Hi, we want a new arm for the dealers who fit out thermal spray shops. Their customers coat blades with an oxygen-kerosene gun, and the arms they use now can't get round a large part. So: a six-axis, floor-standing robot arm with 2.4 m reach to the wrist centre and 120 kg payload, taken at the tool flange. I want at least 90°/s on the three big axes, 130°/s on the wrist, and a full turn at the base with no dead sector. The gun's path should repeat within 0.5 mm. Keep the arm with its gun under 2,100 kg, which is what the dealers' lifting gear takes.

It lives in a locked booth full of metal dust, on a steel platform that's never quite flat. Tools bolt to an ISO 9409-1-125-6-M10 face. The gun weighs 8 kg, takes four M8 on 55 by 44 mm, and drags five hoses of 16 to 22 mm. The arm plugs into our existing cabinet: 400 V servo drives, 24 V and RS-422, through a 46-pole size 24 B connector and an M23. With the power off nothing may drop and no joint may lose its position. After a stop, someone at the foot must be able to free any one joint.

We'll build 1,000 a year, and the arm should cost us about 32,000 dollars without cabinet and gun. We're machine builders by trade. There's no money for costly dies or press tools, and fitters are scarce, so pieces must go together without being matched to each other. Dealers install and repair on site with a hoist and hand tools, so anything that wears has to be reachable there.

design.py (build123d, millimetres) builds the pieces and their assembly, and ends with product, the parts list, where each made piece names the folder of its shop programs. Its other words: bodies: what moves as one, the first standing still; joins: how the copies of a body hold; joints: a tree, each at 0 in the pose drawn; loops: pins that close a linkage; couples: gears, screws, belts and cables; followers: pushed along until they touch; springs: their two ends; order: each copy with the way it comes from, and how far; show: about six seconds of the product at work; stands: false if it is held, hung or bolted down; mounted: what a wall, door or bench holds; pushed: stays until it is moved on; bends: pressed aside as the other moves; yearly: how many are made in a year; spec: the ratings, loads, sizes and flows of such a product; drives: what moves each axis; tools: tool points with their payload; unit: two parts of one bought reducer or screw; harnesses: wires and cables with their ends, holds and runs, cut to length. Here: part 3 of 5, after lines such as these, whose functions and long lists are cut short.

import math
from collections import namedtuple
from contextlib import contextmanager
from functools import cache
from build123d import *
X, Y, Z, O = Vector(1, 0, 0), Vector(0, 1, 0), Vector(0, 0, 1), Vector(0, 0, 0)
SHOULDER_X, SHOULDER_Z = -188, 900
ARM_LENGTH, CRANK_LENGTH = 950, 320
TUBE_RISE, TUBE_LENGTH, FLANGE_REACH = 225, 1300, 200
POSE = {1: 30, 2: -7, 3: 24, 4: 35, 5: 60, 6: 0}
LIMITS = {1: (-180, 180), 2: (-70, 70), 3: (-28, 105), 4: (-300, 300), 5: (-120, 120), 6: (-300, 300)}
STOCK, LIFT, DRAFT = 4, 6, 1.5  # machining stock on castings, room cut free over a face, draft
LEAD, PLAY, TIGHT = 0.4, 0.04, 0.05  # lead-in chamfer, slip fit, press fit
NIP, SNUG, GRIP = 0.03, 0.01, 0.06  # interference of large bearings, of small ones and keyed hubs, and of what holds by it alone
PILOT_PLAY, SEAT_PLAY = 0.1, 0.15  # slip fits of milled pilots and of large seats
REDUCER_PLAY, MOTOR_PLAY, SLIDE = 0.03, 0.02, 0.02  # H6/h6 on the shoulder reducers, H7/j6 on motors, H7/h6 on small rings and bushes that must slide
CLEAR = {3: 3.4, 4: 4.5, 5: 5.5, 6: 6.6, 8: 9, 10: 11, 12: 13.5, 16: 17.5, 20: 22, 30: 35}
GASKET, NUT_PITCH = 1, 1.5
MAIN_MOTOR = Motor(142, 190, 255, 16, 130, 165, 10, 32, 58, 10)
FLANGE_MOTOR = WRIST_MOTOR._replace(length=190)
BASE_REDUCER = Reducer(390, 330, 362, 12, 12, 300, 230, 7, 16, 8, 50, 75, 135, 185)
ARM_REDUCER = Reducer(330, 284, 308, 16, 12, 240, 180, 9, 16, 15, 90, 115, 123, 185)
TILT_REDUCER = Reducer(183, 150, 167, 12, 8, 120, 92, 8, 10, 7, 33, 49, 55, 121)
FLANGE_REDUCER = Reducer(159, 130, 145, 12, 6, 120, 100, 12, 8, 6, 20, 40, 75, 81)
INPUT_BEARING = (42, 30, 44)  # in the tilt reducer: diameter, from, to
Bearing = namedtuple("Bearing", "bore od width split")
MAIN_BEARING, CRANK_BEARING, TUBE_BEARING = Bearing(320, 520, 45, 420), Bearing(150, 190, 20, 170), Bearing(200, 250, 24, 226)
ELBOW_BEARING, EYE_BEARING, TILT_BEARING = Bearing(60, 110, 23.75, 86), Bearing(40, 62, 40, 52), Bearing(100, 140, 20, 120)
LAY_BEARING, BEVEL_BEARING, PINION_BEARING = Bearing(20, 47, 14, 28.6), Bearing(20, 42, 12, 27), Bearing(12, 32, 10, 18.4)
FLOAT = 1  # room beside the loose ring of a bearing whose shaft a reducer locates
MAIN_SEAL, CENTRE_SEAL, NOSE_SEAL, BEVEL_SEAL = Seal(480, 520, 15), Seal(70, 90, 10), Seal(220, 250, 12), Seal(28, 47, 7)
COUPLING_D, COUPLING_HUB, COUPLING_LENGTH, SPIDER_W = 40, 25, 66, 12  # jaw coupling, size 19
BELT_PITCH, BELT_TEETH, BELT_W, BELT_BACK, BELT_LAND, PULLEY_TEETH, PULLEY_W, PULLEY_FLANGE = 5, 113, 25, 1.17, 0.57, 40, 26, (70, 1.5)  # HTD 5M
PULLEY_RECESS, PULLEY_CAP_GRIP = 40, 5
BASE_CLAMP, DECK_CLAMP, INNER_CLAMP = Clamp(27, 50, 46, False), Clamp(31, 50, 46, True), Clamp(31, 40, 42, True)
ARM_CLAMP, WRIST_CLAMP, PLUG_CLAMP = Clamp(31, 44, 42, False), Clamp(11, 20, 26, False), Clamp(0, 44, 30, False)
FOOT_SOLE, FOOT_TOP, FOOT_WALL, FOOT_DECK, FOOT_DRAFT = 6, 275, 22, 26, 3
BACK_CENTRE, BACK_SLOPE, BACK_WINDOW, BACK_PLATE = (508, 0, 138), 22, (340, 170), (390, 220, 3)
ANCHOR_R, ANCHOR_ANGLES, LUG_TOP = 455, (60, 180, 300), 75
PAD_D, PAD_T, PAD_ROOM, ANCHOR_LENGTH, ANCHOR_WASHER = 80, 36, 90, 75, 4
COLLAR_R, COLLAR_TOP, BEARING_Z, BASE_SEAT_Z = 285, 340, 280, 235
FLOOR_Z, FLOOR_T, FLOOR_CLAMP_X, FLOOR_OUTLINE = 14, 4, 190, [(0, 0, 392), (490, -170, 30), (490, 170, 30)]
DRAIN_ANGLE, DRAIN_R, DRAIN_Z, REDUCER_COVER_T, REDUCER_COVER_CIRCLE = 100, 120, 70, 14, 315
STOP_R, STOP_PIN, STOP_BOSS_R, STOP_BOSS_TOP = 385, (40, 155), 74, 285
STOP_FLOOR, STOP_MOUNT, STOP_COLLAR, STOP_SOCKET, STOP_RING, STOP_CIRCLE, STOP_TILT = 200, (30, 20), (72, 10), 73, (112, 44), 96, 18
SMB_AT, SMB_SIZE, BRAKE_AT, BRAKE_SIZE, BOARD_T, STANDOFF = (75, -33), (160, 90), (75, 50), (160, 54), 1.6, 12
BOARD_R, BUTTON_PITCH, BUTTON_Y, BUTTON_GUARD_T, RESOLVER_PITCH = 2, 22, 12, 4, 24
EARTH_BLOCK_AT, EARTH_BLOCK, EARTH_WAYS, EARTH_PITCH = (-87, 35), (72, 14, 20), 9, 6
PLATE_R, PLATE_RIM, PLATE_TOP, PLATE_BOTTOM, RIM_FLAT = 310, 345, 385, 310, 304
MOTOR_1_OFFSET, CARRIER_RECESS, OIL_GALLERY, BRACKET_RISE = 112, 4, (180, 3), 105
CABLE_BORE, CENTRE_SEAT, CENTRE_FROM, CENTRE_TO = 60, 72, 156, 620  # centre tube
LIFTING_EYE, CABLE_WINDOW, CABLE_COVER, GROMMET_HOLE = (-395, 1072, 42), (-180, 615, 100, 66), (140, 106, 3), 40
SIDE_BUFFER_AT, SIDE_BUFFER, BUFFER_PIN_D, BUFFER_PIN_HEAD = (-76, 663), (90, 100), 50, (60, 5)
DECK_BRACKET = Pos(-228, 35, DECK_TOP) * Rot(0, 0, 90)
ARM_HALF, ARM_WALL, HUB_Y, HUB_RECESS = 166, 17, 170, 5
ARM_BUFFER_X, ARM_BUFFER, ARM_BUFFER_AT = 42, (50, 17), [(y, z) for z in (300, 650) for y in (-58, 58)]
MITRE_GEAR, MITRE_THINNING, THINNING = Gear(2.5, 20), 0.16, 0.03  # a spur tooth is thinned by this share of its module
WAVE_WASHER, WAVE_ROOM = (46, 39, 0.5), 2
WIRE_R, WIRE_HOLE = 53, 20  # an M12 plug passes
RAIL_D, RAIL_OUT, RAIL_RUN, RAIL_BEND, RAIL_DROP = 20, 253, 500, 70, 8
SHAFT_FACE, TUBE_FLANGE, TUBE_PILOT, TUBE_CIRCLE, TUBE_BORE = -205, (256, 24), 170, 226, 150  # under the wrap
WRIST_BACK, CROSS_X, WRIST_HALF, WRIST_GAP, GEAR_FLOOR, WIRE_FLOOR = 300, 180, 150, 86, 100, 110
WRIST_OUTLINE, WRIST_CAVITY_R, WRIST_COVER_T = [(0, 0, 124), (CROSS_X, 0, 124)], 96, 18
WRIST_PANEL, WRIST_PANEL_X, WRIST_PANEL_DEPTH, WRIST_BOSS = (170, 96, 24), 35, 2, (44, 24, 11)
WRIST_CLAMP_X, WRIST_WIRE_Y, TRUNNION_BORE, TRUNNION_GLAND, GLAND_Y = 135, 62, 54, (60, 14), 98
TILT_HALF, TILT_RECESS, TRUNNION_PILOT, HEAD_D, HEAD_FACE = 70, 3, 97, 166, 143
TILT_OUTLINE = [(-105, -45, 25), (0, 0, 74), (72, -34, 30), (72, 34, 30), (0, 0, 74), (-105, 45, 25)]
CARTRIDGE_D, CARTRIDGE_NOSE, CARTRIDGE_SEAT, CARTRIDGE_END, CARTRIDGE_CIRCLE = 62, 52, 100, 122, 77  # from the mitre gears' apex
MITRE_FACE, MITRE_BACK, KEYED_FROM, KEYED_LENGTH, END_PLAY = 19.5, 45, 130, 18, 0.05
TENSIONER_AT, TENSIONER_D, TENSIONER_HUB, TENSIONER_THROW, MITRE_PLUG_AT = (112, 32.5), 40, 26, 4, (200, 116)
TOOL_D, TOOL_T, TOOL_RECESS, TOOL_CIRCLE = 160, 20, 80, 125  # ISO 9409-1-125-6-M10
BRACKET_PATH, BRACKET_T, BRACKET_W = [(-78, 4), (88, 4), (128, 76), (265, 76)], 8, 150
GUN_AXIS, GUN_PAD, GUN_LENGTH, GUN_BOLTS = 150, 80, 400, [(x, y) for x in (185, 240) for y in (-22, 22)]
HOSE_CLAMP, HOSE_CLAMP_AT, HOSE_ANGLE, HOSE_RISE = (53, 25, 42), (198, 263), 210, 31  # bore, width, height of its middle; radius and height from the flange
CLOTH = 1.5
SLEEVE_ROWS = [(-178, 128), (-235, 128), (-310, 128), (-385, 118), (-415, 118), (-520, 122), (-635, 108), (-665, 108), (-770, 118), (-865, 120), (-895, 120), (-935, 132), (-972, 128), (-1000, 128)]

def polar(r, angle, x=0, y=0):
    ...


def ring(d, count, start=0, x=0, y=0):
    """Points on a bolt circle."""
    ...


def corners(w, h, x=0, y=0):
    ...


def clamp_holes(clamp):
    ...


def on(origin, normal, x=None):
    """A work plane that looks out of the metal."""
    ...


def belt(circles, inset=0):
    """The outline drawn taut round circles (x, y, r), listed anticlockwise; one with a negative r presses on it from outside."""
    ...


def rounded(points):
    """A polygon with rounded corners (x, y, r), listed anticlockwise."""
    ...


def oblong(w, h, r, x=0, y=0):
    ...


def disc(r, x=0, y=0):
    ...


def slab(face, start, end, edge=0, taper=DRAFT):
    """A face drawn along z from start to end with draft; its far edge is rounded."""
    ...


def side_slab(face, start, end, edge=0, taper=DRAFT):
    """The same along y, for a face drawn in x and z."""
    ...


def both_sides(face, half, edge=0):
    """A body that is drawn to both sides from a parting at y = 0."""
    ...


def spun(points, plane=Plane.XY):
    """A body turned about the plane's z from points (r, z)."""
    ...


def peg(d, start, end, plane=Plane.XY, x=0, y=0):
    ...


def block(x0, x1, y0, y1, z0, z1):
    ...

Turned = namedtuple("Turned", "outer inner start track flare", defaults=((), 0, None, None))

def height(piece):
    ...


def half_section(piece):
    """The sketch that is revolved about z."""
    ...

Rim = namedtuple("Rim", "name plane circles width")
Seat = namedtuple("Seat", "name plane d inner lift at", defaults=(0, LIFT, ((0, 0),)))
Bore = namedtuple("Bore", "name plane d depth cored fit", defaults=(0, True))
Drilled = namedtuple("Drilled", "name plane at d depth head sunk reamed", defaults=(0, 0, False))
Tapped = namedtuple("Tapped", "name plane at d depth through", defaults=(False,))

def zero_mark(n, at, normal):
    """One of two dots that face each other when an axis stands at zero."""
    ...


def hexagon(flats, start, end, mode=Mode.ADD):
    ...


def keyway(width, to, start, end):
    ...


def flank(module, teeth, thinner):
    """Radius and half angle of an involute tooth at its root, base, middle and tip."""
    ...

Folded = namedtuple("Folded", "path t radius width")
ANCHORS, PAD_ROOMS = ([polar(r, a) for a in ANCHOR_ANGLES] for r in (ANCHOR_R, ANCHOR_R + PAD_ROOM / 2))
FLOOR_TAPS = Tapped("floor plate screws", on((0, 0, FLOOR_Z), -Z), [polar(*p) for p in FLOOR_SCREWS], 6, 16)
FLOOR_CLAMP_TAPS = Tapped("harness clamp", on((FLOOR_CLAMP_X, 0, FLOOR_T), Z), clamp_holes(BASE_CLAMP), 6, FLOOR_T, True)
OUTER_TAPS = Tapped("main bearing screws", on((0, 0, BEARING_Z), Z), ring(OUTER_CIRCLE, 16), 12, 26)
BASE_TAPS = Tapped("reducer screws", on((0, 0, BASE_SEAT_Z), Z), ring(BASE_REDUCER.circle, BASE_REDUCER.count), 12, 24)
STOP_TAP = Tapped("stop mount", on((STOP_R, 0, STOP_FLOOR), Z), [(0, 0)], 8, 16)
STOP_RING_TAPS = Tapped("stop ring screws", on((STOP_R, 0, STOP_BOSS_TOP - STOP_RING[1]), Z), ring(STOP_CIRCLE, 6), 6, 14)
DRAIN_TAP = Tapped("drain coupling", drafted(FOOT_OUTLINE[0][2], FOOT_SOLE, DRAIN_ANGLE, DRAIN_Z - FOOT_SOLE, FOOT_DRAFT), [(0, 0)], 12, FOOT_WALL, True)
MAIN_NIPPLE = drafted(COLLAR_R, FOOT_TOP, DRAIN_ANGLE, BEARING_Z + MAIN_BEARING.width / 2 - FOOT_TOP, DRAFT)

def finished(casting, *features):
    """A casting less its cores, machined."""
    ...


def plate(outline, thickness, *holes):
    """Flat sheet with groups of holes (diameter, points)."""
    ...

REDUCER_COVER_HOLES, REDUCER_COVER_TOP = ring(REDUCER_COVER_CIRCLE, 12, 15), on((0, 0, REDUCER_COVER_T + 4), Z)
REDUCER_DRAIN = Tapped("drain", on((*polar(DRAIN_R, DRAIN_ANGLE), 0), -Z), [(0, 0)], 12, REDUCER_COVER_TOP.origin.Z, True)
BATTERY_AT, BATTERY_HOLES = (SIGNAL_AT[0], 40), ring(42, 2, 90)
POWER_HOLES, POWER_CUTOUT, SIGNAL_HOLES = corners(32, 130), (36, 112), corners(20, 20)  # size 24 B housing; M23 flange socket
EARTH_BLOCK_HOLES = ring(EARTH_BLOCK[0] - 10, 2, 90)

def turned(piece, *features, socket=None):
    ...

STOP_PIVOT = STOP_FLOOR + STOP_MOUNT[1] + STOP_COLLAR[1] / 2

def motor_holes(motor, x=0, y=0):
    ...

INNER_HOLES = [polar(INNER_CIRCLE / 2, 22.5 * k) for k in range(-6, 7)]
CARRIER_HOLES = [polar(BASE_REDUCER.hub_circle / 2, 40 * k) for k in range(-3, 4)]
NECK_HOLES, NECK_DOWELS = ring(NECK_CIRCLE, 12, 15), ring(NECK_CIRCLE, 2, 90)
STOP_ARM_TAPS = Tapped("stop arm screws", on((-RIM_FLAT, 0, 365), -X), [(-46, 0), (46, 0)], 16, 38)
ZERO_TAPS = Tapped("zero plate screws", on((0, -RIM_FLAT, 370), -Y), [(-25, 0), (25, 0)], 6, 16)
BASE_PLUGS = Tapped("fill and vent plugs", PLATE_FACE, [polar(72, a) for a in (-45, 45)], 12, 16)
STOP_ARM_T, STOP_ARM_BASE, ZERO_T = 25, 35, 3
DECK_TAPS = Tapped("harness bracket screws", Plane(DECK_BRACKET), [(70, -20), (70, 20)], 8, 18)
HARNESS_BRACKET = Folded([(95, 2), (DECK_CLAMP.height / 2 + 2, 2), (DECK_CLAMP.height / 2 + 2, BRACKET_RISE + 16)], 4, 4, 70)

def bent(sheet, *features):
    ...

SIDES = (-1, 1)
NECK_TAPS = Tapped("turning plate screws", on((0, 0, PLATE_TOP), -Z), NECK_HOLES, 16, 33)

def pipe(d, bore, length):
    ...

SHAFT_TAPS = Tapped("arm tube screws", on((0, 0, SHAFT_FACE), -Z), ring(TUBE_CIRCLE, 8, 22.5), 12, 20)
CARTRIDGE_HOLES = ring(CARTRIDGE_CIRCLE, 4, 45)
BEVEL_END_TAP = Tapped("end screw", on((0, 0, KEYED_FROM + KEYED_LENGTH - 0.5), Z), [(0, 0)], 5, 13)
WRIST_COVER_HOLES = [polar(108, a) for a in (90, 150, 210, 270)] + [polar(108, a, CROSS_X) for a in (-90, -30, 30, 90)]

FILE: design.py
WRIST_COVER_TAPS = {s: Tapped("cover screws", on((0, s * WRIST_HALF, 0), Y * s), WRIST_COVER_HOLES, 6, 14) for s in SIDES}
TILT_TAPS = Tapped("reducer screws", on((0, -GEAR_FLOOR, 0), -Y), ring(TILT_REDUCER.circle, TILT_REDUCER.count), 8, GEAR_FLOOR - WRIST_GAP, True)
CROSS_TAPS = Tapped("cartridge screws", on((CROSS_X, -CARTRIDGE_SEAT, 0), -Y), CARTRIDGE_HOLES, 6, 13)
INPUT_TAPS = Tapped("cartridge screws", on((CROSS_X + CARTRIDGE_SEAT, 0, 0), X), CARTRIDGE_HOLES, 6, 14)
WRIST_TAPS = Tapped("arm tube screws", on((WRIST_BACK, 0, 0), X), SHAFT_TAPS.at, 12, 24)
WRIST_CLAMP_TAPS = Tapped("wire clamp", on((WRIST_CLAMP_X, WIRE_FLOOR, 0), Y), clamp_holes(WRIST_CLAMP), 6, 13)
TENSIONER_TAP = Tapped("tensioner screw", on((TENSIONER_AT[0] + TENSIONER_THROW, -GEAR_FLOOR, TENSIONER_AT[1]), -Y), [(0, 0)], 8, GEAR_FLOOR - WRIST_GAP, True)
MITRE_PLUGS = [Tapped("fill and drain plugs", on((MITRE_PLUG_AT[0], 0, s * MITRE_PLUG_AT[1]), Z * s), [(0, 0)], 12, 24, True) for s in SIDES]
FORK_MARK = zero_mark(5, (2 - WRIST_OUTLINE[0][2], WRIST_GAP + 10, 0), -X)
WRIST_FORK_CUTS = [
    *(f for s in SIDES for f in (Rim("cover face", WRIST_COVER_TAPS[s].plane, WRIST_OUTLINE, 28), WRIST_COVER_TAPS[s])),
    Seat("reducer seat", TILT_TAPS.plane, TILT_REDUCER.od + 3, TILT_REDUCER.pilot - 12),
    Bore("reducer pilot", TILT_TAPS.plane, TILT_REDUCER.pilot + PILOT_PLAY, GEAR_FLOOR - WRIST_GAP + 1, TILT_REDUCER.pilot - 10),
    TILT_TAPS,
    Seat("cartridge seat", CROSS_TAPS.plane, 96),
    Bore("cross cartridge", CROSS_TAPS.plane, CARTRIDGE_D, 34, 50),
    CROSS_TAPS,
    Seat("tensioner seat", TENSIONER_TAP.plane, 38),
    TENSIONER_TAP,
    Seat("bearing face", on((0, WIRE_FLOOR, 0), Y), 156, 120),
    Bore("bearing seat", on((0, WIRE_FLOOR, 0), Y), TILT_BEARING.od + PLAY, TILT_BEARING.width + FLOAT, 128),
    Seat("clamp seat", WRIST_CLAMP_TAPS.plane, 50),
    WRIST_CLAMP_TAPS,
    Seat("back", WRIST_TAPS.plane, 280, TUBE_PILOT - 14),
    Bore("arm tube pilot", WRIST_TAPS.plane, TUBE_PILOT, WRIST_BACK - CROSS_X - CARTRIDGE_SEAT, 50),
    Bore("input cartridge", INPUT_TAPS.plane, CARTRIDGE_D, 30, 50),
    INPUT_TAPS,
    WRIST_TAPS,
    Drilled("wire way", INPUT_TAPS.plane, [(WRIST_WIRE_Y, 0)], WIRE_HOLE, 32),
    *(f for plug in MITRE_PLUGS for f in (Seat("plug seat", plug.plane, 32, lift=10), plug)),
]


@cache
def wrist_fork_casting():
    cavity = belt([(x, y, WRIST_CAVITY_R + 1) for x, y, _ in WRIST_OUTLINE])
    with BuildPart() as body:
        add(both_sides(belt(WRIST_OUTLINE), WRIST_HALF + STOCK, 7))
        add(spun([(0, 190), (112, 190), (136, 262), (136, WRIST_BACK + STOCK), (0, WRIST_BACK + STOCK)], on(O, X, Z)))
        add(side_slab(cavity, -WRIST_HALF - LIFT, -GEAR_FLOOR - STOCK, 2), mode=Mode.SUBTRACT)
        add(side_slab(cavity, WRIST_HALF + LIFT, WIRE_FLOOR + STOCK, 4), mode=Mode.SUBTRACT)
        add(side_slab(oblong(84, 84, 20, 215), WRIST_HALF, WRIST_WIRE_Y - 12, 6), mode=Mode.SUBTRACT)  # well for the wires of motor 6
    with BuildPart() as room:
        add(both_sides(rounded([(-160, -160, 10), (198, -160, 10), (130, -48, 40), (130, 48, 40), (198, 160, 10), (-160, 160, 10)]), WRIST_GAP, 5))
        add(side_slab(rounded([(143, -45, 15), (170, -92, 15), (252, -92, 15), (252, 92, 15), (170, 92, 15), (143, 45, 15)]), 36, -68, taper=0))  # mitre gear chamber
        pocket = side_slab(rounded([(154, 57, 8), (250, 57, 8), (250, 90, 15), (172, 90, 15)]), 30, 84, 6, 0)
        add([pocket, pocket.mirror(Plane.XY)])
        add(side_slab(disc(TILT_REDUCER.pilot / 2 - STOCK), 0, -GEAR_FLOOR - STOCK, taper=0))
        add(side_slab(disc(65), 0, WIRE_FLOOR + STOCK, taper=0))
        add(side_slab(disc(CARTRIDGE_D / 2 - STOCK, CROSS_X), 0, -GEAR_FLOOR - STOCK, taper=0))
        add([peg(d - 2 * STOCK, x, WRIST_BACK + 10, on(O, X)) for d, x in ((CARTRIDGE_D, 240), (TUBE_PILOT, CROSS_X + CARTRIDGE_SEAT + STOCK))])
    return body.part, room.part


def make_wrist_fork():
    return finished(wrist_fork_casting(), *WRIST_FORK_CUTS, FORK_MARK)


WRIST_COVER_CUTS = [
    Drilled("screws", on((0, 0, WRIST_COVER_T), Z), WRIST_COVER_HOLES, CLEAR[6], WRIST_COVER_T + 0.5, 11, 9),
    Rim("joint face", on(O, -Z), WRIST_OUTLINE, 30),
]


@cache
def wrist_cover_casting():
    with BuildPart() as body:
        add(slab(belt(WRIST_OUTLINE, 5), -STOCK, WRIST_COVER_T, 14, FOOT_DRAFT))
        add(slab(belt(WRIST_OUTLINE, 28), -STOCK - 1, WRIST_COVER_T - 7, 6, FOOT_DRAFT), mode=Mode.SUBTRACT)
        add(slab(oblong(*WRIST_PANEL, WRIST_PANEL_X), WRIST_COVER_T, WRIST_COVER_T - WRIST_PANEL_DEPTH, taper=30), mode=Mode.SUBTRACT)  # a sunk panel round an oval boss
        add(slab(oblong(*WRIST_BOSS, WRIST_PANEL_X), WRIST_COVER_T - WRIST_PANEL_DEPTH, WRIST_COVER_T, taper=30))
    return body.part, None


def make_wrist_cover():
    return finished(wrist_cover_casting(), *WRIST_COVER_CUTS)


def make_wrist_gasket():
    return plate(belt(WRIST_OUTLINE, 6) - belt(WRIST_OUTLINE, 27), GASKET, (CLEAR[6], WRIST_COVER_HOLES))


TILT_SEAT = TILT_HALF - TILT_RECESS
TILT_HUB_TAPS = Tapped("reducer screws", on((0, -TILT_SEAT, 0), -Y), ring(TILT_REDUCER.hub_circle, TILT_REDUCER.hub_count), 10, 24, True)
TRUNNION_TAPS = Tapped("trunnion screws", on((0, TILT_SEAT, 0), Y), ring(82, 6), 8, 19, True)
HEAD_TAPS = Tapped("reducer screws", on((-HEAD_FACE, 0, 0), -X), ring(FLANGE_REDUCER.circle, FLANGE_REDUCER.count), 6, 14)
HEAD_MARK = zero_mark("5 and 6", (12 - HEAD_FACE, HEAD_D / 2, 0), Y)
TILT_HOUSING_CUTS = [
    Seat("head", HEAD_TAPS.plane, HEAD_D + 8, 90, 8),
    Bore("reducer pilot", HEAD_TAPS.plane, FLANGE_REDUCER.pilot + PILOT_PLAY, 38, 96),
    HEAD_TAPS,
    Bore("reducer recess", on((0, -TILT_HALF, 0), -Y), TILT_REDUCER.hub + PILOT_PLAY, TILT_RECESS),
    TILT_HUB_TAPS,
    Bore("trunnion recess", on((0, TILT_HALF, 0), Y), TRUNNION_PILOT, TILT_RECESS, 54),
    TRUNNION_TAPS,
]


@cache
def tilt_housing_casting():
    with BuildPart() as body:
        add(both_sides(belt(TILT_OUTLINE), TILT_HALF, 8))
        add(spun([(0, 84), (68, 84), (HEAD_D / 2, 108), (HEAD_D / 2, HEAD_FACE + STOCK), (0, HEAD_FACE + STOCK)], on(O, -X, Z)))
        add(peg(HEAD_D + 0.02, -120, 160, on(O, -X, Z)), mode=Mode.INTERSECT)
    with BuildPart() as room:
        add(on(O, X) * slab(oblong(98, 108, 14), -HEAD_FACE - 8, 88, 5, 0))
        add(side_slab(disc(29), 0, TILT_HALF, taper=0))
    return body.part, room.part


def make_tilt_housing():
    return finished(tilt_housing_casting(), *TILT_HOUSING_CUTS, HEAD_MARK)


TRUNNION = Turned([(TRUNNION_PILOT - PILOT_PLAY, TILT_RECESS + 2), (TILT_BEARING.bore + SNUG, WIRE_FLOOR - TILT_HALF - 2), (112, 5)],
                  [(TRUNNION_BORE, GLAND_Y - TILT_SEAT), (TRUNNION_GLAND[0], WIRE_FLOOR + 5 - GLAND_Y)], TILT_SEAT)
TRUNNION_CUTS = [Drilled("screws", on((0, 0, WIRE_FLOOR + 5), Z), TRUNNION_TAPS.at, CLEAR[8], height(TRUNNION) + 0.5, 14, 12)]
TOOL_FLANGE = Turned([(TOOL_D, TOOL_T)], [(FLANGE_REDUCER.hub + PLAY, 3), (40, TOOL_T - 11), (TOOL_RECESS, 8)], -TOOL_T)
TOOL_TAPS = Tapped("tool screws", on(O, Z), ring(TOOL_CIRCLE, 6, 30), 10, TOOL_T, True)
TOOL_DOWEL = [(-TOOL_CIRCLE / 2, 0)]
OUTPUT_HOLES = ring(FLANGE_REDUCER.hub_circle, FLANGE_REDUCER.hub_count, 15)
TOOL_FLANGE_CUTS = [TOOL_TAPS, Drilled("dowel", on(O, Z), TOOL_DOWEL, 10, 10, reamed=True), Drilled("reducer screws", on(O, Z), OUTPUT_HOLES, CLEAR[8], TOOL_T, 14, 9)]
FLANGE_MARK = zero_mark(6, (0, TOOL_D / 2, -TOOL_T / 2), Y)


def make_trunnion():
    return turned(TRUNNION, *TRUNNION_CUTS)


def make_tool_flange():
    """ISO 9409-1-125-6-M10."""
    return turned(TOOL_FLANGE, *TOOL_FLANGE_CUTS, FLANGE_MARK)


# ======== Gun bracket, hose rail and dust wraps

GUN_BRACKET = Folded(BRACKET_PATH, BRACKET_T, 12, BRACKET_W)

GUN_BRACKET_CUTS = [Drilled("flange screws", on((0, 0, BRACKET_T), Z), TOOL_TAPS.at, CLEAR[10], 9), Drilled("dowel", on((0, 0, BRACKET_T), Z), TOOL_DOWEL, 10.3, 9),
                    Drilled("gun screws", on((0, 0, GUN_PAD), Z), GUN_BOLTS, CLEAR[8], 9)]


def make_gun_bracket():
    return bent(GUN_BRACKET, *GUN_BRACKET_CUTS)


HOSE_SEAT = polar(HOSE_CLAMP[2] + BRACKET_T / 2, HOSE_RISE - 90, *HOSE_CLAMP_AT)
HOSE_ARM = Folded([(-76, 1.5 * BRACKET_T), (105, 1.5 * BRACKET_T), polar(-45, HOSE_RISE, *HOSE_SEAT), polar(18, HOSE_RISE, *HOSE_SEAT)], BRACKET_T, 12, 40)
HOSE_PAD = Pos(HOSE_SEAT[0], 0, HOSE_SEAT[1]) * Rot(0, -HOSE_RISE, 0) * Pos(0, 0, BRACKET_T / 2)
HOSE_ARM_CUTS = [Drilled("flange screws", on((0, 0, 2 * BRACKET_T), Z), ring(TOOL_CIRCLE, 2), CLEAR[10], 9), Drilled("clamp screw", Plane(HOSE_PAD), [(0, 0)], CLEAR[8], 9)]


def make_hose_arm():
    """It leads the pull of the hoses into the tool flange, past the gun's fittings."""
    return bent(HOSE_ARM, *HOSE_ARM_CUTS)


RAIL_SUNK, RAIL_THREAD = 26, 52


def make_hose_rail():
    with BuildPart() as rail:
        with BuildLine():
            FilletPolyline((0, 0, -RAIL_SUNK), (0, 0, RAIL_OUT), (RAIL_RUN, 0, RAIL_OUT), radius=RAIL_BEND)
        with BuildSketch(Plane.XY.offset(-RAIL_SUNK)):
            Circle(RAIL_D / 2)
        sweep()
    return rail.part


def sleeve_form(grow=0):
    """Half of the body that the tube's wrap lies on: it bulges between its bands."""
    with BuildPart() as form:
        with BuildSketch():
            with BuildLine():
                points = [(x, r + grow) for x, r in SLEEVE_ROWS]
                for k in range(0, len(points), 3):
                    Line(*points[k:k + 2])
                    if k + 3 < len(points):
                        ThreePointArc(*points[k + 1:k + 4])
                Polyline(points[-1], (points[-1][0], 0), (points[0][0], 0), points[0])
            make_face()
        revolve(axis=Axis.X, revolution_arc=180)
    return form.part


def make_tube_wrap():
    with BuildPart() as wrap:  # its creases are left out
        add(sleeve_form(CLOTH))
        add(sleeve_form(), mode=Mode.SUBTRACT)
    return wrap.part


CLOTH_Y = ARM_HALF + CLOTH / 2
BIB = Folded([(135, -CLOTH_Y), (8, -CLOTH_Y), (-6, -95), (6, -20), (-6, 58)], CLOTH, 14, 360)
APRON = Folded([(135, -CLOTH_Y), (6, -CLOTH_Y), (-16, -105), (6, -45), (-22, 25), (2, 95), (-20, CLOTH_Y), (135, CLOTH_Y)], CLOTH, 14, 890)
BIB_AT, BIB_LEAN, APRON_AT, APRON_LEAN, APRON_NOTCH = (-168, 0, 649), 4, (-222, 0, 26), 5, 192


def make_bib():
    return bent(BIB)


def make_apron():
    with BuildPart() as apron:
        add(bent(APRON))
        add(peg(2 * APRON_NOTCH, -200, 200, x=-APRON_AT[0]), mode=Mode.SUBTRACT)  # clears the shoulder hubs
    return apron.part


# ======== Bought parts, modelled simply to their sizes


def drill(d, points, start, end):
    add([peg(d, start, end, x=x, y=y) for x, y in points], mode=Mode.SUBTRACT)


def make_screw(d, length):
    head, key = {3: (5.5, 2.5), 4: (7, 3), 5: (8.5, 4), 6: (10, 5), 8: (13, 6), 10: (16, 8), 12: (18, 10), 16: (24, 14), 20: (30, 17)}[d]
    with BuildPart() as screw:
        add(spun([(0, -length), (d / 2 - 0.4, -length), (d / 2, 0.4 - length), (d / 2, 0), (head / 2, 0), (head / 2, 0.9 * d), (0.44 * head, d), (0, d)]))
        hexagon(key, 0.45 * d, d, Mode.SUBTRACT)
    return screw.part


def make_anchor_bolt():
    with BuildPart() as bolt:
        add([peg(30, ANCHOR_WASHER - ANCHOR_LENGTH, 0), peg(56, 0, ANCHOR_WASHER)])
        hexagon(46, ANCHOR_WASHER, 23)
    return bolt.part


def make_oil_plug():
    with BuildPart() as plug:
        add([peg(12, -12, 0), peg(17, 0, 3)])
        hexagon(6, -4, 3, Mode.SUBTRACT)
    return plug.part


def make_grease_nipple():
    with BuildPart() as nipple:
        add(spun([(0, -5.5), (3, -5.5), (3, 3), (2.2, 5), (2.2, 6), (3.25, 7.5), (3.25, 8.5), (2, 10.5), (0, 10.5)]))
        hexagon(7, 0, 3)
    return nipple.part


def make_drain_nipple():
    with BuildPart() as nipple:
        add([peg(12, -12, 0), peg(16, 0, 20)])
        hexagon(17, 0, 8)
        drill(8, [(0, 0)], -12, 20)
    return nipple.part


def make_drain_coupling():
    """Its hose tail passes through the wall; the cap is on."""
    with BuildPart() as coupling:
        add([peg(9, -FOOT_WALL - 16, 0), peg(12, -18, 0), peg(16, 0, 18)])
        hexagon(17, 0, 6)
        drill(6, [(0, 0)], -FOOT_WALL - 16, 12)
    return coupling.part


def make_nut(d, flats, thick):
    with BuildPart() as nut:
        hexagon(flats, 0, thick)
        drill(d, [(0, 0)], 0, thick)
    return nut.part


def make_slotted_nut(d, face, od, thick):
    with BuildPart() as nut:
        add(spun([(d / 2, 0), (face / 2, 0), (od / 2, 2), (od / 2, thick), (d / 2, thick)]))
        with PolarLocations(od / 2, 4):
            Box(od / 12, od / 9, 2 * thick, mode=Mode.SUBTRACT)
    return nut.part


def make_dowel(d, length):
    return turned(Turned([(d, length)]))


def make_key(seat):
    with BuildPart() as key:
        with BuildSketch(Plane.XY.offset(-seat.depth)):
            SlotOverall(seat.length, seat.width)
        extrude(amount=seat.width)
    return key.part


def raceway(size, play=0):
    # Balls and rollers are drawn as a rib of the inner ring, or not at all in the smallest
    if size is PINION_BEARING:
        return [(size.split + play, size.width)]
    land = (size.split + play, size.width / 4 - play / 2)
    return [land, (size.split + min(0.4 * (size.od - size.split), size.width / 2) + play, size.width / 2 + play), land]


def make_inner_ring(size):
    return turned(Turned(raceway(size), [(size.bore, size.width)]))


def make_outer_ring(size):
    return turned(Turned([(size.od, size.width)], raceway(size, 0.1)))


def make_main_outer_ring():
    with BuildPart() as outer:
        add(make_outer_ring(MAIN_BEARING))
        drill(CLEAR[12], OUTER_TAPS.at, 0, MAIN_BEARING.width)
        drill(20, OUTER_TAPS.at, MAIN_BEARING.width - 13, MAIN_BEARING.width)
        add(Pos(0, 0, MAIN_BEARING.width / 2 - 3) * pipe(MAIN_BEARING.od + 1, MAIN_BEARING.od - 4, 6), mode=Mode.SUBTRACT)  # grease groove
    return outer.part


def make_main_inner_ring():
    with BuildPart() as inner:
        add(make_inner_ring(MAIN_BEARING))
        drill(12, INNER_HOLES, 0, MAIN_BEARING.width)
    return inner.part


def make_seal(shaft, od, width):
    r, wall = shaft / 2, (od - shaft) / 8
    with BuildPart() as seal:
        add(spun([(r + 1, 0), (od / 2, 0), (od / 2, width), (od / 2 - wall, width), (od / 2 - wall, 3), (r + 1.5 * wall, 3), (r + wall, width - 2), (r, width - 2), (r, width - 4)]))
    return seal.part


def make_wave_washer():
    """Three waves, a little higher than the room that they press on."""
    od, bore, t = WAVE_WASHER

    def section(angle):
        z = WAVE_ROOM / 2 + (WAVE_ROOM + 0.2 - t) / 2 * math.cos(math.radians(3 * angle))
        return Wire.make_polygon([(*polar(r, angle), z + rise) for r, rise in corners((od - bore) / 2, t, (od + bore) / 4)])

    with BuildPart() as washer:
        add([Solid.make_loft([section(start + a) for a in range(0, 121, 10)]) for start in (30, 150, 270)])
    return washer.part


def make_o_ring():
    with BuildPart() as seal:
        Torus(ARM_REDUCER.pilot / 2 - 1, 1.5)
    return seal.part


def make_arm_buffer():
    return turned(Turned([(10, 12), ARM_BUFFER], start=-12))


def make_side_buffer():
    return turned(Turned([SIDE_BUFFER], [(BUFFER_PIN_D - 1, SIDE_BUFFER[1])]))


def make_stop_mount():
    return turned(Turned([(8, 12), (STOP_MOUNT[0], STOP_MOUNT[1] - 3)], start=-12))


def make_stop_mount_plate():
    return turned(Turned([(STOP_MOUNT[0], 3), (8, 12)], start=STOP_MOUNT[1] - 3))


def sockets(motor):
    """Mouths of a motor's power and resolver sockets, which look toward -y, and their diameter."""
    d = 23 if motor is MAIN_MOTOR else 17
    return [(motor.side / 2 + 0.75 * d, -2.25 * d, motor.length - k * d) for k in (2.75, 1.1)], d


FLUSH_SOCKETS = [(FLANGE_MOTOR.side / 2 + 2, 0, z) for z in (96, 120)]


def rotor_steps(motor, gap=0):
    """Shaft, magnet core, brake disc and resolver rotor."""
    shaft, side, length = motor.shaft, motor.side, motor.length
    rows = [(shaft, motor.shaft_length + 0.14 * length - gap), (0.55 * side, 0.44 * length + 2 * gap), (shaft, 0.12 * length - 2 * gap), (0.7 * side, 0.04 * length + 2 * gap), (shaft, 0.18 * length)]
    return [(d + (0.05 if d == shaft else 2) * gap, z) for d, z in rows]


def make_stator(motor, flush=False):
    """Housing with winding, brake and resolver; its flange face is z = 0."""
    side, length = motor.side, motor.length
    with BuildPart() as stator:
        extrude(oblong(side, side, 4), length - 12, dir=Z)
        add(peg(motor.corner, 0, length), mode=Mode.INTERSECT)
        drill(2.6 * motor.bolt, ring(motor.circle + 0.6 * motor.bolt, 4, 45), motor.flange, length)
        for z in (0.16 * length, 0.62 * length):  # seams at the end shields
            extrude(Pos(0, 0, z) * (disc(side) - oblong(side - 4, side - 4, side / 3)), 2, dir=Z, mode=Mode.SUBTRACT)
        add([peg(motor.pilot, -3, 0), slab(oblong(side - 6, side - 6, 0.45 * side), length - 12, length, 5)])
        if flush:
            add([block(x - 4, x, -9, 9, z - 7, z + 7) for x, _, z in FLUSH_SOCKETS])
        else:
            mouths, d = sockets(motor)
            add(on((side / 2 - 4, 0, length - 1.9 * d), X) * slab(oblong(2.8 * d, 3.3 * d, 6), 0, 1.5 * d + 4, 4))
            add([peg(d, 0, -y, Plane.XZ, x, z) for x, y, z in mouths])
        drill(CLEAR[motor.bolt], motor_holes(motor), 0, motor.flange)
        revolve(half_section(Turned(rotor_steps(motor, 1), start=-motor.shaft_length)), Axis.Z, mode=Mode.SUBTRACT)
    return stator.part


def make_rotor(motor):
    with BuildPart() as rotor:
        revolve(half_section(Turned(rotor_steps(motor), start=-motor.shaft_length)), Axis.Z)
        add(block(0, motor.shaft / 2 + 2, -motor.key / 2, motor.key / 2, 3 - motor.shaft_length, -8))
    return rotor.part


def output_bearing(size, play=0):
    return peg(size.hub + 8 + 2 * play, size.seat + 3 - play, size.seat + 8 + play)


def make_reducer_case(size):
    """The output face is z = 0, and z runs into the reducer."""
    nose = size.hub + 14 if size is BASE_REDUCER else size.pilot
    with BuildPart() as case:
        revolve(half_section(Turned([(nose, size.seat - size.nose), (size.od, size.top - size.seat), (size.pilot, size.back - size.top)], start=size.nose)), Axis.Z)
        drill(CLEAR[size.bolt], ring(size.circle, size.count), size.seat, size.top)
        if size is FLANGE_REDUCER:  # closed by its own motor flange
            drill(size.hub + 0.1, [(0, 0)], 0, size.back - 18)
            drill(32, [(0, 0)], 0, size.back)
            drill(FLANGE_MOTOR.pilot + MOTOR_PLAY, [(0, 0)], size.back - 4, size.back)
            drill(6, motor_holes(FLANGE_MOTOR), size.back - 14, size.back)
        else:
            drill(size.hub + 0.1, [(0, 0)], 0, size.back)
        if size is BASE_REDUCER:  # it has no output bearing: the main bearing alone locates axis 1
            drill(6, REDUCER_COVER_HOLES, size.back - 18, size.back)
        else:
            add(output_bearing(size, 0.05), mode=Mode.SUBTRACT)
        if size in (TILT_REDUCER, FLANGE_REDUCER):  # grease plugs
            add([Rot(0, 0, a) * peg(7, size.od / 2 - 1, size.od / 2 + 2, on((0, 0, size.top - 6), X)) for a in (75, 255)])
        if size is ARM_REDUCER:  # O-ring groove
            add(Pos(0, 0, size.top + 2) * pipe(size.pilot + 1, size.pilot - 5, 4), mode=Mode.SUBTRACT)
    return case.part


def carrier_grip(size):
    return size.back - 4 - size.hub_bolt


def make_reducer_carrier(size):
    length = size.back - {FLANGE_REDUCER: 19, BASE_REDUCER: 8}.get(size, 3)
    with BuildPart() as carrier:
        revolve(half_section(Turned([(size.hub, length)])), Axis.Z)
        if size is not BASE_REDUCER:
            add(output_bearing(size))
        if size is BASE_REDUCER:
            drill(90, [(0, 0)], 0, length)
            drill(size.hub_bolt, CARRIER_HOLES, 0, 32)
            drill(MAIN_MOTOR.shaft + 1, [(-MOTOR_1_OFFSET, 0)], 0, 36)
        elif size is FLANGE_REDUCER:
            drill(size.hub_bolt, OUTPUT_HOLES, 0, 16)
            drill(FLANGE_MOTOR.shaft + 1, [(0, 0)], 15, length)
            drill(FLANGE_MOTOR.shaft + 14, [(0, 0)], 36, length)
        else:
            drill(CLEAR[size.hub_bolt], ring(size.hub_circle, size.hub_count), 0, length)
            drill(1.5 * size.hub_bolt + 3, ring(size.hub_circle, size.hub_count), carrier_grip(size), length)
            for d, start in ((MAIN_MOTOR.shaft + 1, 50), (MAIN_MOTOR.shaft + 14, 94)) if size is ARM_REDUCER else ((30.05, 9),):
                drill(d, [(0, 0)], start, length)
        if size is TILT_REDUCER:
            drill(INPUT_BEARING[0] + 0.1, [(0, 0)], INPUT_BEARING[1] - 0.05, INPUT_BEARING[2] + 0.05)
    return carrier.part


def make_input_gear(motor):
    """It comes with the reducer and sits on the motor's shaft; its teeth are not drawn."""
    stem, socket = round(0.75 * motor.shaft_length) - 3, motor.shaft_length - 6
    with BuildPart() as gear:
        revolve(half_section(Turned([(motor.shaft, stem), (motor.shaft + 12, socket + 5)], [(0, stem + 5), (motor.shaft - SNUG, socket)], -motor.shaft_length - stem - 5)), Axis.Z)
        keyway(motor.key, motor.shaft / 2 + 2.3, -motor.shaft_length, 0)
    return gear.part


def make_tilt_input():
    end = BEVEL_END_TAP.plane.origin.Z
    with BuildPart() as shaft:
        revolve(half_section(Turned([(30, KEYED_FROM - TILT_SEAT - 10), (16, end - KEYED_FROM)], start=TILT_SEAT + 10)), Axis.Z)
        add([block(0, 10, -2.5, 2.5, KEYED_FROM + 2, end - 2), peg(*INPUT_BEARING, Plane.XY.offset(TILT_SEAT))])
        drill(5, [(0, 0)], end - 14, end)
    return shaft.part


def make_mitre_gear():
    """Its apex is the origin; a tooth and the keyway lie on +x."""
    module, teeth = MITRE_GEAR
    pitch, share = module * teeth / 2, math.sqrt(0.5)
    heel = Plane((0, 0, 2 * pitch), x_dir=(1, 0, -1), z_dir=(1, 0, 1))
    rows = flank(module, teeth / share, MITRE_THINNING)
    rows[0] = (rows[0][0] - 0.6, rows[0][1])
    sides = [[polar(r, way * half) for r, half in rows] for way in (-1, 1)]
    outline = [heel.from_local_coords(p) for p in sides[0] + sides[1][::-1]]
    r, z = pitch - 1.25 * module * share, pitch + 1.25 * module * share
    toe = MITRE_FACE / z
    with BuildPart() as gear:
        add(spun([(8, MITRE_FACE), (toe * r, MITRE_FACE), (r, z), (18, z + r - 18), (18, MITRE_BACK), (8, MITRE_BACK)]))
        tooth = Solid.make_loft([Wire.make_polygon([p * f for p in outline]) for f in (0.99, toe + 0.01)], ruled=True)
        add([Rot(0, 0, 360 * k / teeth) * tooth for k in range(teeth)])
        keyway(5, 10.3, 0, MITRE_BACK)
    return gear.part


def sector(inner, outer, start, end):
    edges = [Edge.make_three_point_arc(*(polar(r, a) for a in (start, (start + end) / 2, end))) for r in (inner, outer)]
    return Face(Wire(edges + [Edge.make_line(polar(inner, a), polar(outer, a)) for a in (start, end)]))


def make_coupling_hub():
    """Its back is z = 0; turned over about x, its jaws fall between those of its fellow."""
    with BuildPart() as hub:
        revolve(half_section(Turned([(COUPLING_D, COUPLING_HUB)], [(16 - SNUG, COUPLING_HUB)])), Axis.Z)
        for a in (30, 150, 270):
            extrude(Pos(0, 0, COUPLING_HUB) * sector(12, COUPLING_D / 2 - 0.5, a - 17, a + 17), SPIDER_W + 2, dir=Z)
        keyway(5, 10.3, 0, COUPLING_HUB)
    return hub.part


def make_coupling_spider():
    with BuildPart() as spider:
        add(Pos(0, 0, -1.5) * pipe(23.6, 18, SPIDER_W + 3))
        for a in range(0, 360, 60):
            extrude(sector(11, COUPLING_D / 2 - 0.5, a - 13.2, a + 13.2), SPIDER_W, dir=Z)
    return spider.part


PULLEY_R, BELT_Z = BELT_PITCH * PULLEY_TEETH / math.tau, KEYED_FROM + PULLEY_FLANGE[1] + (PULLEY_W - BELT_W) / 2
BELT_PATH = [(CROSS_X, 0, PULLEY_R), (*TENSIONER_AT, -TENSIONER_D / 2 - BELT_BACK), (0, 0, PULLEY_R)]
BELT_TOOTH, PULLEY_GROOVE = [(1.8, -0.3), (1.45, 0.95), (1.05, 1.6), (0.6, 1.95)], [(2, -0.3), (1.6, 1), (1.2, 1.75), (0.65, 2.15)]  # half widths and depths


def belt_tooth(half):
    """A tooth or a groove on the pitch line, which runs along x; it points to +y."""
    return Face(Wire.make_polygon([(x, y + BELT_LAND) for x, y in half] + [(-x, y + BELT_LAND) for x, y in half[::-1]]))


@cache
def belt_teeth():
    """Their places, from the far side of the cross shaft's pulley."""
    line = belt(BELT_PATH).outer_wire()
    first = line.param_at_point((CROSS_X + PULLEY_R, 0, 0))
    sense = math.copysign(1, line.tangent_at(first).Y)
    return [Plane(line @ t, x_dir=line % t * sense, z_dir=Z).location for t in ((first + k / BELT_TEETH) % 1 for k in range(BELT_TEETH))]


def make_wrist_belt():
    with BuildPart() as band:
        with BuildSketch():
            add(belt(BELT_PATH, -BELT_BACK) - belt(BELT_PATH, BELT_LAND))
            add([place * belt_tooth(BELT_TOOTH) for place in belt_teeth()])
        extrude(amount=BELT_W)
    return band.part


def make_pulley():
    d, t = PULLEY_FLANGE
    with BuildPart() as pulley:
        with BuildSketch(Plane.XY.offset(t)):
            Circle(PULLEY_R - BELT_LAND)
            add([Rot(0, 0, 360 * k / PULLEY_TEETH) * Pos(0, -PULLEY_R) * belt_tooth(PULLEY_GROOVE) for k in range(PULLEY_TEETH)], mode=Mode.SUBTRACT)
        extrude(amount=PULLEY_W)
        add(peg(d, 0, t))
        revolve(half_section(Turned([(16 - SNUG, KEYED_LENGTH + 1), (PULLEY_RECESS, PULLEY_W)], start=-1)), Axis.Z, mode=Mode.SUBTRACT)
        keyway(5, 10.3, 0, KEYED_LENGTH)
    return pulley.part


CAP_DEPTH = PULLEY_FLANGE[1] + PULLEY_W - KEYED_LENGTH + 0.1
PULLEY_CAP = Turned([(PULLEY_RECESS - PILOT_PLAY, CAP_DEPTH), (PULLEY_FLANGE[0], 2)], start=KEYED_LENGTH)
PULLEY_CAP_CUTS = [Drilled("end screw", on((0, 0, KEYED_LENGTH + height(PULLEY_CAP)), Z), [(0, 0)], CLEAR[5], height(PULLEY_CAP) + 0.5, 10, height(PULLEY_CAP) - PULLEY_CAP_GRIP)]


def make_pulley_cap():
    """The pulley's outer flange. With both caps off, the belt slides on and off."""
    return turned(PULLEY_CAP, *PULLEY_CAP_CUTS)


ROLLER_FROM, ROLLER_W, TENSIONER_GRIP = BELT_Z - GEAR_FLOOR - 1, BELT_W + 2, 37
ROLLER_BEARING = Bearing(0, TENSIONER_D, ROLLER_W, TENSIONER_HUB)


def make_tensioner_hub():
    """It is turned about its screw until the belt is taut, and clamped there."""
    with BuildPart() as hub:
        revolve(half_section(Turned([(TENSIONER_HUB, ROLLER_FROM), *raceway(ROLLER_BEARING)])), Axis.Z)
        hexagon(27, ROLLER_FROM - 11, ROLLER_FROM - 3)
        drill(CLEAR[8], [(TENSIONER_THROW, 0)], 0, TENSIONER_GRIP)
        drill(14, [(TENSIONER_THROW, 0)], TENSIONER_GRIP, ROLLER_FROM + ROLLER_W)
    return hub.part


def make_clamp(size, bores=None):
    """A two-part block on z = 0; the harness runs along x."""
    with BuildPart() as clamp:
        extrude(oblong(24, size.span + 14, 4), size.height, dir=Z)
        add([peg(d, -13, 13, on((0, 0, z), X)) for d, z in bores or [(size.bore, size.height / 2)]], mode=Mode.SUBTRACT)
        drill(6 if size.tapped else CLEAR[6], clamp_holes(size), 0, size.height)
    return clamp.part


def make_band(d):
    return pipe(d + 2 * CLOTH + 2, d + 2 * CLOTH, 26)


def make_grommet():
    return turned(Turned([(GROMMET_HOLE + 6, 4), (GROMMET_HOLE, CABLE_COVER[2]), (GROMMET_HOLE + 8, 5), (30, 8)], [(20, 17 + CABLE_COVER[2])], -4))


def make_wire_bush():
    return turned(Turned([(WIRE_HOLE, 12)], [(10.5, 12)], -12))


def make_centre_gland():
    return turned(Turned([(CABLE_BORE, 20), (68, 4)], [(BASE_CLAMP.bore - 1, 24)], -20))


def make_trunnion_gland():
    return turned(Turned([TRUNNION_GLAND], [(10, TRUNNION_GLAND[1])]))


def make_edge_bush():
    return turned(Turned([(CABLE_BORE, 12), (64, 4)], [(54, 16)], -12))


def make_power_socket():
    with BuildPart() as socket:
        extrude(oblong(44, 140, 4), 8, dir=Z)
        extrude(oblong(43, 120, 5), 28, dir=Z)
        extrude(oblong(POWER_CUTOUT[0] - 1, POWER_CUTOUT[1] - 1, 3), 16, dir=-Z)
        extrude(Pos(0, 0, 16) * oblong(34, 110, 3), 12, dir=Z, mode=Mode.SUBTRACT)
        drill(4, POWER_HOLES, 0, 8)
    return socket.part


GLAND = (0, -84, 72)


def make_power_plug():
    with BuildPart() as plug:
        add(slab(oblong(43, 120, 6), 28, 98, 4))
        extrude(Pos(0, 0, 16) * oblong(34, 110, 3), 12, dir=Z)
        add(peg(34, -34, 0, on(GLAND, -Y)))
    return plug.part


def make_signal_socket():
    with BuildPart() as socket:
        extrude(oblong(26, 26, 2), 5, dir=Z)
        add([peg(23, 0, 22), peg(19, -12, 0)])
        drill(3, SIGNAL_HOLES, 0, 5)
    return socket.part


def make_button():
    with BuildPart() as button:
        extrude(oblong(12, 12, 1), 6, dir=Z)
        add(peg(8, 0, STANDOFF + BACK_PLATE[2] + GASKET + BUTTON_GUARD_T - 1))
    return button.part


def make_battery():
    with BuildPart() as battery:
        extrude(oblong(32, 54, 5), 17, dir=Z)
        with Locations(*BATTERY_HOLES):
            Hole(1.5, 7)
    return battery.part


def make_earth_block():
    length, width, high = EARTH_BLOCK
    with BuildPart() as terminal:
        extrude(oblong(width, length, 2), high, dir=Z)
        drill(3, EARTH_BLOCK_HOLES, 0, 7)
        drill(4.8, [(0, EARTH_PITCH * (k - (EARTH_WAYS - 1) / 2)) for k in range(EARTH_WAYS)], high - 12, high)
    return terminal.part


def make_hose_clamp():
    """Its boss stands on z = 0; the hoses run along x."""
    bore, width, middle = HOSE_CLAMP
    with BuildPart() as clamp:
        add(peg(bore + 10, -width / 2, width / 2, on((0, 0, middle), X)))
        extrude(Pos(0, 0, middle - 3) * oblong(width - 2, bore + 44, 6), 6, dir=Z)
        add([peg(d, middle - low, middle + 8, y=s * (bore / 2 + 14)) for s in SIDES for d, low in ((6, 10), (10, 0))])
        hexagon(14, 0, middle)
        add(peg(bore, -width, width, on((0, 0, middle), X)), mode=Mode.SUBTRACT)
        drill(8, [(0, 0)], 0, 14)
    return clamp.part


GUN_PORTS, GUN_WAY = [Vector(-12, *p) for p in ring(70, 4, 0, 0, GUN_AXIS)], Vector(-4, -3, 3).normalized()
POWDER_PORT, POWDER_WAY = (290, -52, GUN_AXIS - 52), Vector(0, -1, -5).normalized()


def make_gun():  # its water jacket and its fuel, oxygen and powder passages are left out
    axis = on((0, 0, GUN_AXIS), X)
    with BuildPart() as gun:
        add(axis * turned(Turned([(104, 110), (84, 14), (118, 16), (96, 14), (122, 150)])))
        add(block(168, 258, -34, 34, GUN_PAD, GUN_AXIS))
        add([peg(24, -10, 12, on(p, X)) for p in GUN_PORTS] + [peg(16, 0, 30, Plane(p, z_dir=GUN_WAY)) for p in GUN_PORTS])
        add(peg(14, -30, 0, on(POWDER_PORT, POWDER_WAY)))
        drill(8, GUN_BOLTS, GUN_PAD, GUN_PAD + 16)
        add(peg(50, 200, 304, axis), mode=Mode.SUBTRACT)  # combustion chamber
    return gun.part


def make_nozzle():
    return turned(Turned([(50, 30), (88, 22), (76, 50), (52, GUN_LENGTH - 376)], [(11, GUN_LENGTH - 274)], 274))


# ======== The links as they stand

FOOT, FRAME = Rot(0, 0, -POSE[1]), Pos(0, 0, 0)
LOWER = Pos(SHOULDER_X, 0, SHOULDER_Z) * Rot(0, -POSE[2], 0)
CRANK = Pos(SHOULDER_X, 0, SHOULDER_Z) * Rot(0, -POSE[3], 0)
BAR = Pos((CRANK * Pos(CRANK_LENGTH, 0, 0)).position) * Rot(0, -POSE[2], 0)
UPPER = Pos((LOWER * Pos(0, 0, ARM_LENGTH)).position) * Rot(0, -POSE[3], 0)
TUBE = UPPER * Pos(0, 0, TUBE_RISE) * Rot(POSE[4], 0, 0)
WRIST = TUBE * Pos(-TUBE_LENGTH, 0, 0)
TILT = WRIST * Rot(0, -POSE[5], 0)
FLANGE = TILT * on((-FLANGE_REACH, 0, 0), -X, Z).location * Rot(0, 0, POSE[6])
OVER = Rot(180, 0, 0)

# ======== Assembly, from the floor up: each copy's place, body and step
# Screws are grade 12.9 and go in with thread locker; joint faces and threads that open into oil get sealant. Neither is drawn

PLACES, BODIES, JOINS, JOINTS, LOOPS, SPRINGS, ORDER = {}, {}, [], [], [], [], [[]]


def up(z):
    return Pos(0, 0, z)


def point(place, *at):
    return [round(v, 3) for v in (place * Pos(*(at or (0, 0, 0)))).position]


def way(place, direction=Z):
    return [round(v, 6) for v in (place * Pos(direction)).position - place.position]


def put(piece, body, place, **joins):
    PLACES.setdefault(piece, []).append(place)
    name = f"{piece}-{len(PLACES[piece])}"
    BODIES.setdefault(body, []).append(name)
    JOINS.extend([name, other, kind] for kind, other in joins.items())
    return name


def step(names, source, travel):
    ORDER[-1].append({"put": names, "from": source, "travel": travel} if ORDER[-1] and travel else {"put": names})


def fit(piece, body, place, travel=0, source=Z, **joins):
    """Puts one copy on; it comes from a direction in its own frame."""
    name = put(piece, body, place, **joins)
    step([name], way(place, source), travel)
    return name


@contextmanager
def aside(name, source, travel):
    ORDER.append([])
    yield
    steps = ORDER.pop()
    ORDER[-1].append({"group": name, "steps": steps})
    step([f"@{name}"], source, travel)


def screws(body, place, points, d, length):
    step([put(f"Screw M{d}x{length}", body, place * Pos(*p)) for p in points], way(place), length + 5)


def bolt(body, link, taps, grip, length):
    screws(body, link * taps.plane.location * up(grip), taps.at, taps.d, length)


def flange_screws(place, length):
    """They come in from the side, between the arm tube's flanges."""
    for p in SHAFT_TAPS.at:
        ORDER[-1].append({"put": [put(f"Screw M12x{length}", "tube", place * Pos(*p, TUBE_FLANGE[1]))], "path": [way(place, Z * (length + 5)), way(place, Vector(*p))]})


def plugs(body, link, taps):
    step([put("Oil plug", body, link * taps.plane.location * Pos(*p)) for p in taps.at], way(link * taps.plane.location), 20)


def bearing(name, place, housing, shaft, travel, source=Z):
    """Both rings; housing and shaft are each a body, and the copy that the ring is pressed to, if any."""
    rings = [put(f"{name} {side} ring", body, place, **({"press": seat} if seat else {})) for side, (body, seat) in (("outer", housing), ("inner", shaft))]
    step(rings, way(place, source), travel)


def hinge(name, parent, child, place, **more):
    JOINTS.append({"name": name, "type": "hinge", "on": parent, "moves": child, "at": point(place), "axis": way(place), **more})


def axis(n, parent, child, place, **more):
    hinge(f"axis {n}", parent, child, place, range=[limit - POSE[n] for limit in LIMITS[n]], **more)


def motor(n, name, size, body, place, gear, gear_place=up(0), phase=0):
    """A motor with its gear on the shaft, screwed on."""
    rotor, turn = f"rotor {n}", place * Rot(0, 0, phase)
    with aside(f"motor {n}", way(place), 330):
        names = [put(f"{name} stator", body, place), put(f"{name} rotor", rotor, turn)]
        step(names, None, 0)
        fit(gear, rotor, turn * gear_place, 70, -Z, press=names[1])  # keyed and shrunk on warm, which spares the motor's bearings
    screws(body, place * up(size.flange), motor_holes(size), size.bolt, 35 if size is MAIN_MOTOR else 20)
    hinge(rotor, body, rotor, place)


def grease_nipple(body, link, plane):
    fit("Grease nipple", body, link * plane.location, 15)


def mesh(phase, a, b, direction):
    """The angle of gear b, which lies in that direction from gear a."""
    return direction + 180 + 180 / b.teeth + (direction - phase) * a.teeth / b.teeth


# ---- Foot and axis 1
FLOOR = FOOT * up(FLOOR_Z - FLOOR_T)
SOLE_PADS = [put("Sole pad", "foot", FOOT * Pos(*p)) for p in ANCHORS]
step(SOLE_PADS, None, 0)
with aside("foot", [0, 0, 1], 60):
    fit("Foot", "foot", FOOT)
    fit("Drain coupling", "foot", FOOT * DRAIN_TAP.plane.location, 50)
    grease_nipple("foot", FOOT, MAIN_NIPPLE)
    with aside("floor", [0, 0, -1], 90):
        fit("Floor plate", "foot", FLOOR)
        fit("Floor seal", "foot", FLOOR * up(FLOOR_T), 20, glue="Floor plate-1")
        fit("Base clamp", "foot", FLOOR * FLOOR_CLAMP_TAPS.plane.location, 20)
        bolt("foot", FLOOR, FLOOR_CLAMP_TAPS, BASE_CLAMP.height, 55)  # from above, so that a key reaches them through the window
    bolt("foot", FOOT, FLOOR_TAPS, FLOOR_T, 16)
step([put("Anchor bolt", "foot", FOOT * Pos(*p, LUG_TOP)) for p in ANCHORS], [0, 0, 1], 300)
STOP = FOOT * STOP_TAP.plane.location
step([put("Stop mount", "foot", STOP), put("Stop mount plate", "stop pin", STOP)], [0, 0, 1], 100)
fit("Stop pin", "stop pin", STOP * up(STOP_MOUNT[1]), 100)
fit("Stop ring", "foot", FOOT * STOP_RING_TAPS.plane.location, 160)
bolt("foot", FOOT, STOP_RING_TAPS, STOP_RING[1], 55)
hinge("stop pin", "foot", "stop pin", FOOT * on((STOP_R, 0, STOP_PIVOT), X).location, range=[-STOP_TILT, STOP_TILT], flexes="Stop mount-1")  # the rubber gives every way
SUMP = FOOT * up(PLATE_BOTTOM - BASE_REDUCER.back - GASKET - REDUCER_COVER_T)

with aside("base reducer", [0, 0, 1], 220):
    step([put("Base reducer case", "foot", FOOT * up(PLATE_BOTTOM) * OVER), put("Base reducer carrier", "frame", up(PLATE_BOTTOM) * OVER)], None, 0)
    fit("Reducer gasket", "foot", SUMP * up(REDUCER_COVER_T), 20, -Z)
    with aside("reducer cover", [0, 0, -1], 20):
        fit("Reducer cover", "foot", SUMP)
        fit("Centre seal", "foot", SUMP * REDUCER_COVER_TOP.location * up(-CENTRE_SEAL.width - 2), 20, press="Reducer cover-1")
        fit("Drain nipple", "foot", SUMP * REDUCER_DRAIN.plane.location, 20)
    screws("foot", SUMP * OVER, REDUCER_COVER_HOLES, 6, 30)
bolt("foot", FOOT, BASE_TAPS, BASE_REDUCER.top - BASE_REDUCER.seat, 45)
step([put("Main bearing outer ring", "foot", FOOT * up(BEARING_Z)), put("Main bearing inner ring", "frame", up(BEARING_Z))], [0, 0, 1], 80)
bolt("foot", FOOT, OUTER_TAPS, MAIN_BEARING.width - 13, 55)
fit("Main seal", "foot", up(COLLAR_TOP - MAIN_SEAL.width), 30, press="Foot-1")  # home on the outer ring; its lip looks out, against the dust, and lets spent grease by
DECK_CLAMP_PLACE = DECK_BRACKET * on((DECK_CLAMP.height / 2, 0, BRACKET_RISE), -X, Z).location
with aside("frame", [0, 0, 1], 240):
    fit("Turning plate", "frame", FRAME)
    step([put("Frame dowel", "frame", Pos(*p, PLATE_TOP - 15), press="Turning plate-1") for p in NECK_DOWELS], [0, 0, 1], 30)
    fit("Centre tube", "frame", FRAME, 240, press="Turning plate-1")
    fit("Edge bush", "frame", up(CENTRE_FROM) * OVER, 20, press="Centre tube-1")
    plugs("frame", FRAME, BASE_PLUGS)
    fit("Frame", "frame", FRAME, 260)
    bolt("frame", FRAME, NECK_TAPS, 41, 70)
    with aside("harness bracket", [0, 0, 1], 680):
        fit("Harness bracket", "frame", DECK_BRACKET)
        fit("Deck clamp", "frame", DECK_CLAMP_PLACE, 20)
        screws("frame", DECK_CLAMP_PLACE * OVER * up(HARNESS_BRACKET.t), clamp_holes(DECK_CLAMP), 6, 16)
    bolt("frame", FRAME, DECK_TAPS, HARNESS_BRACKET.t, 20)
screws("frame", up(PLATE_TOP), INNER_HOLES, 12, 80)
screws("frame", up(PLATE_TOP), CARRIER_HOLES, 16, 100)
fit("Stop arm", "frame", Pos(STOP_ARM_TAPS.plane.origin) * Rot(0, 0, 180) * up(-STOP_ARM_T / 2), 30, X)
bolt("frame", FRAME, STOP_ARM_TAPS, STOP_ARM_BASE, 70)
fit("Zero plate", "frame", ZERO_TAPS.plane.location, 20)
bolt("frame", FRAME, ZERO_TAPS, ZERO_T, 16)
axis(1, "foot", "frame", up(BEARING_Z + MAIN_BEARING.width / 2))
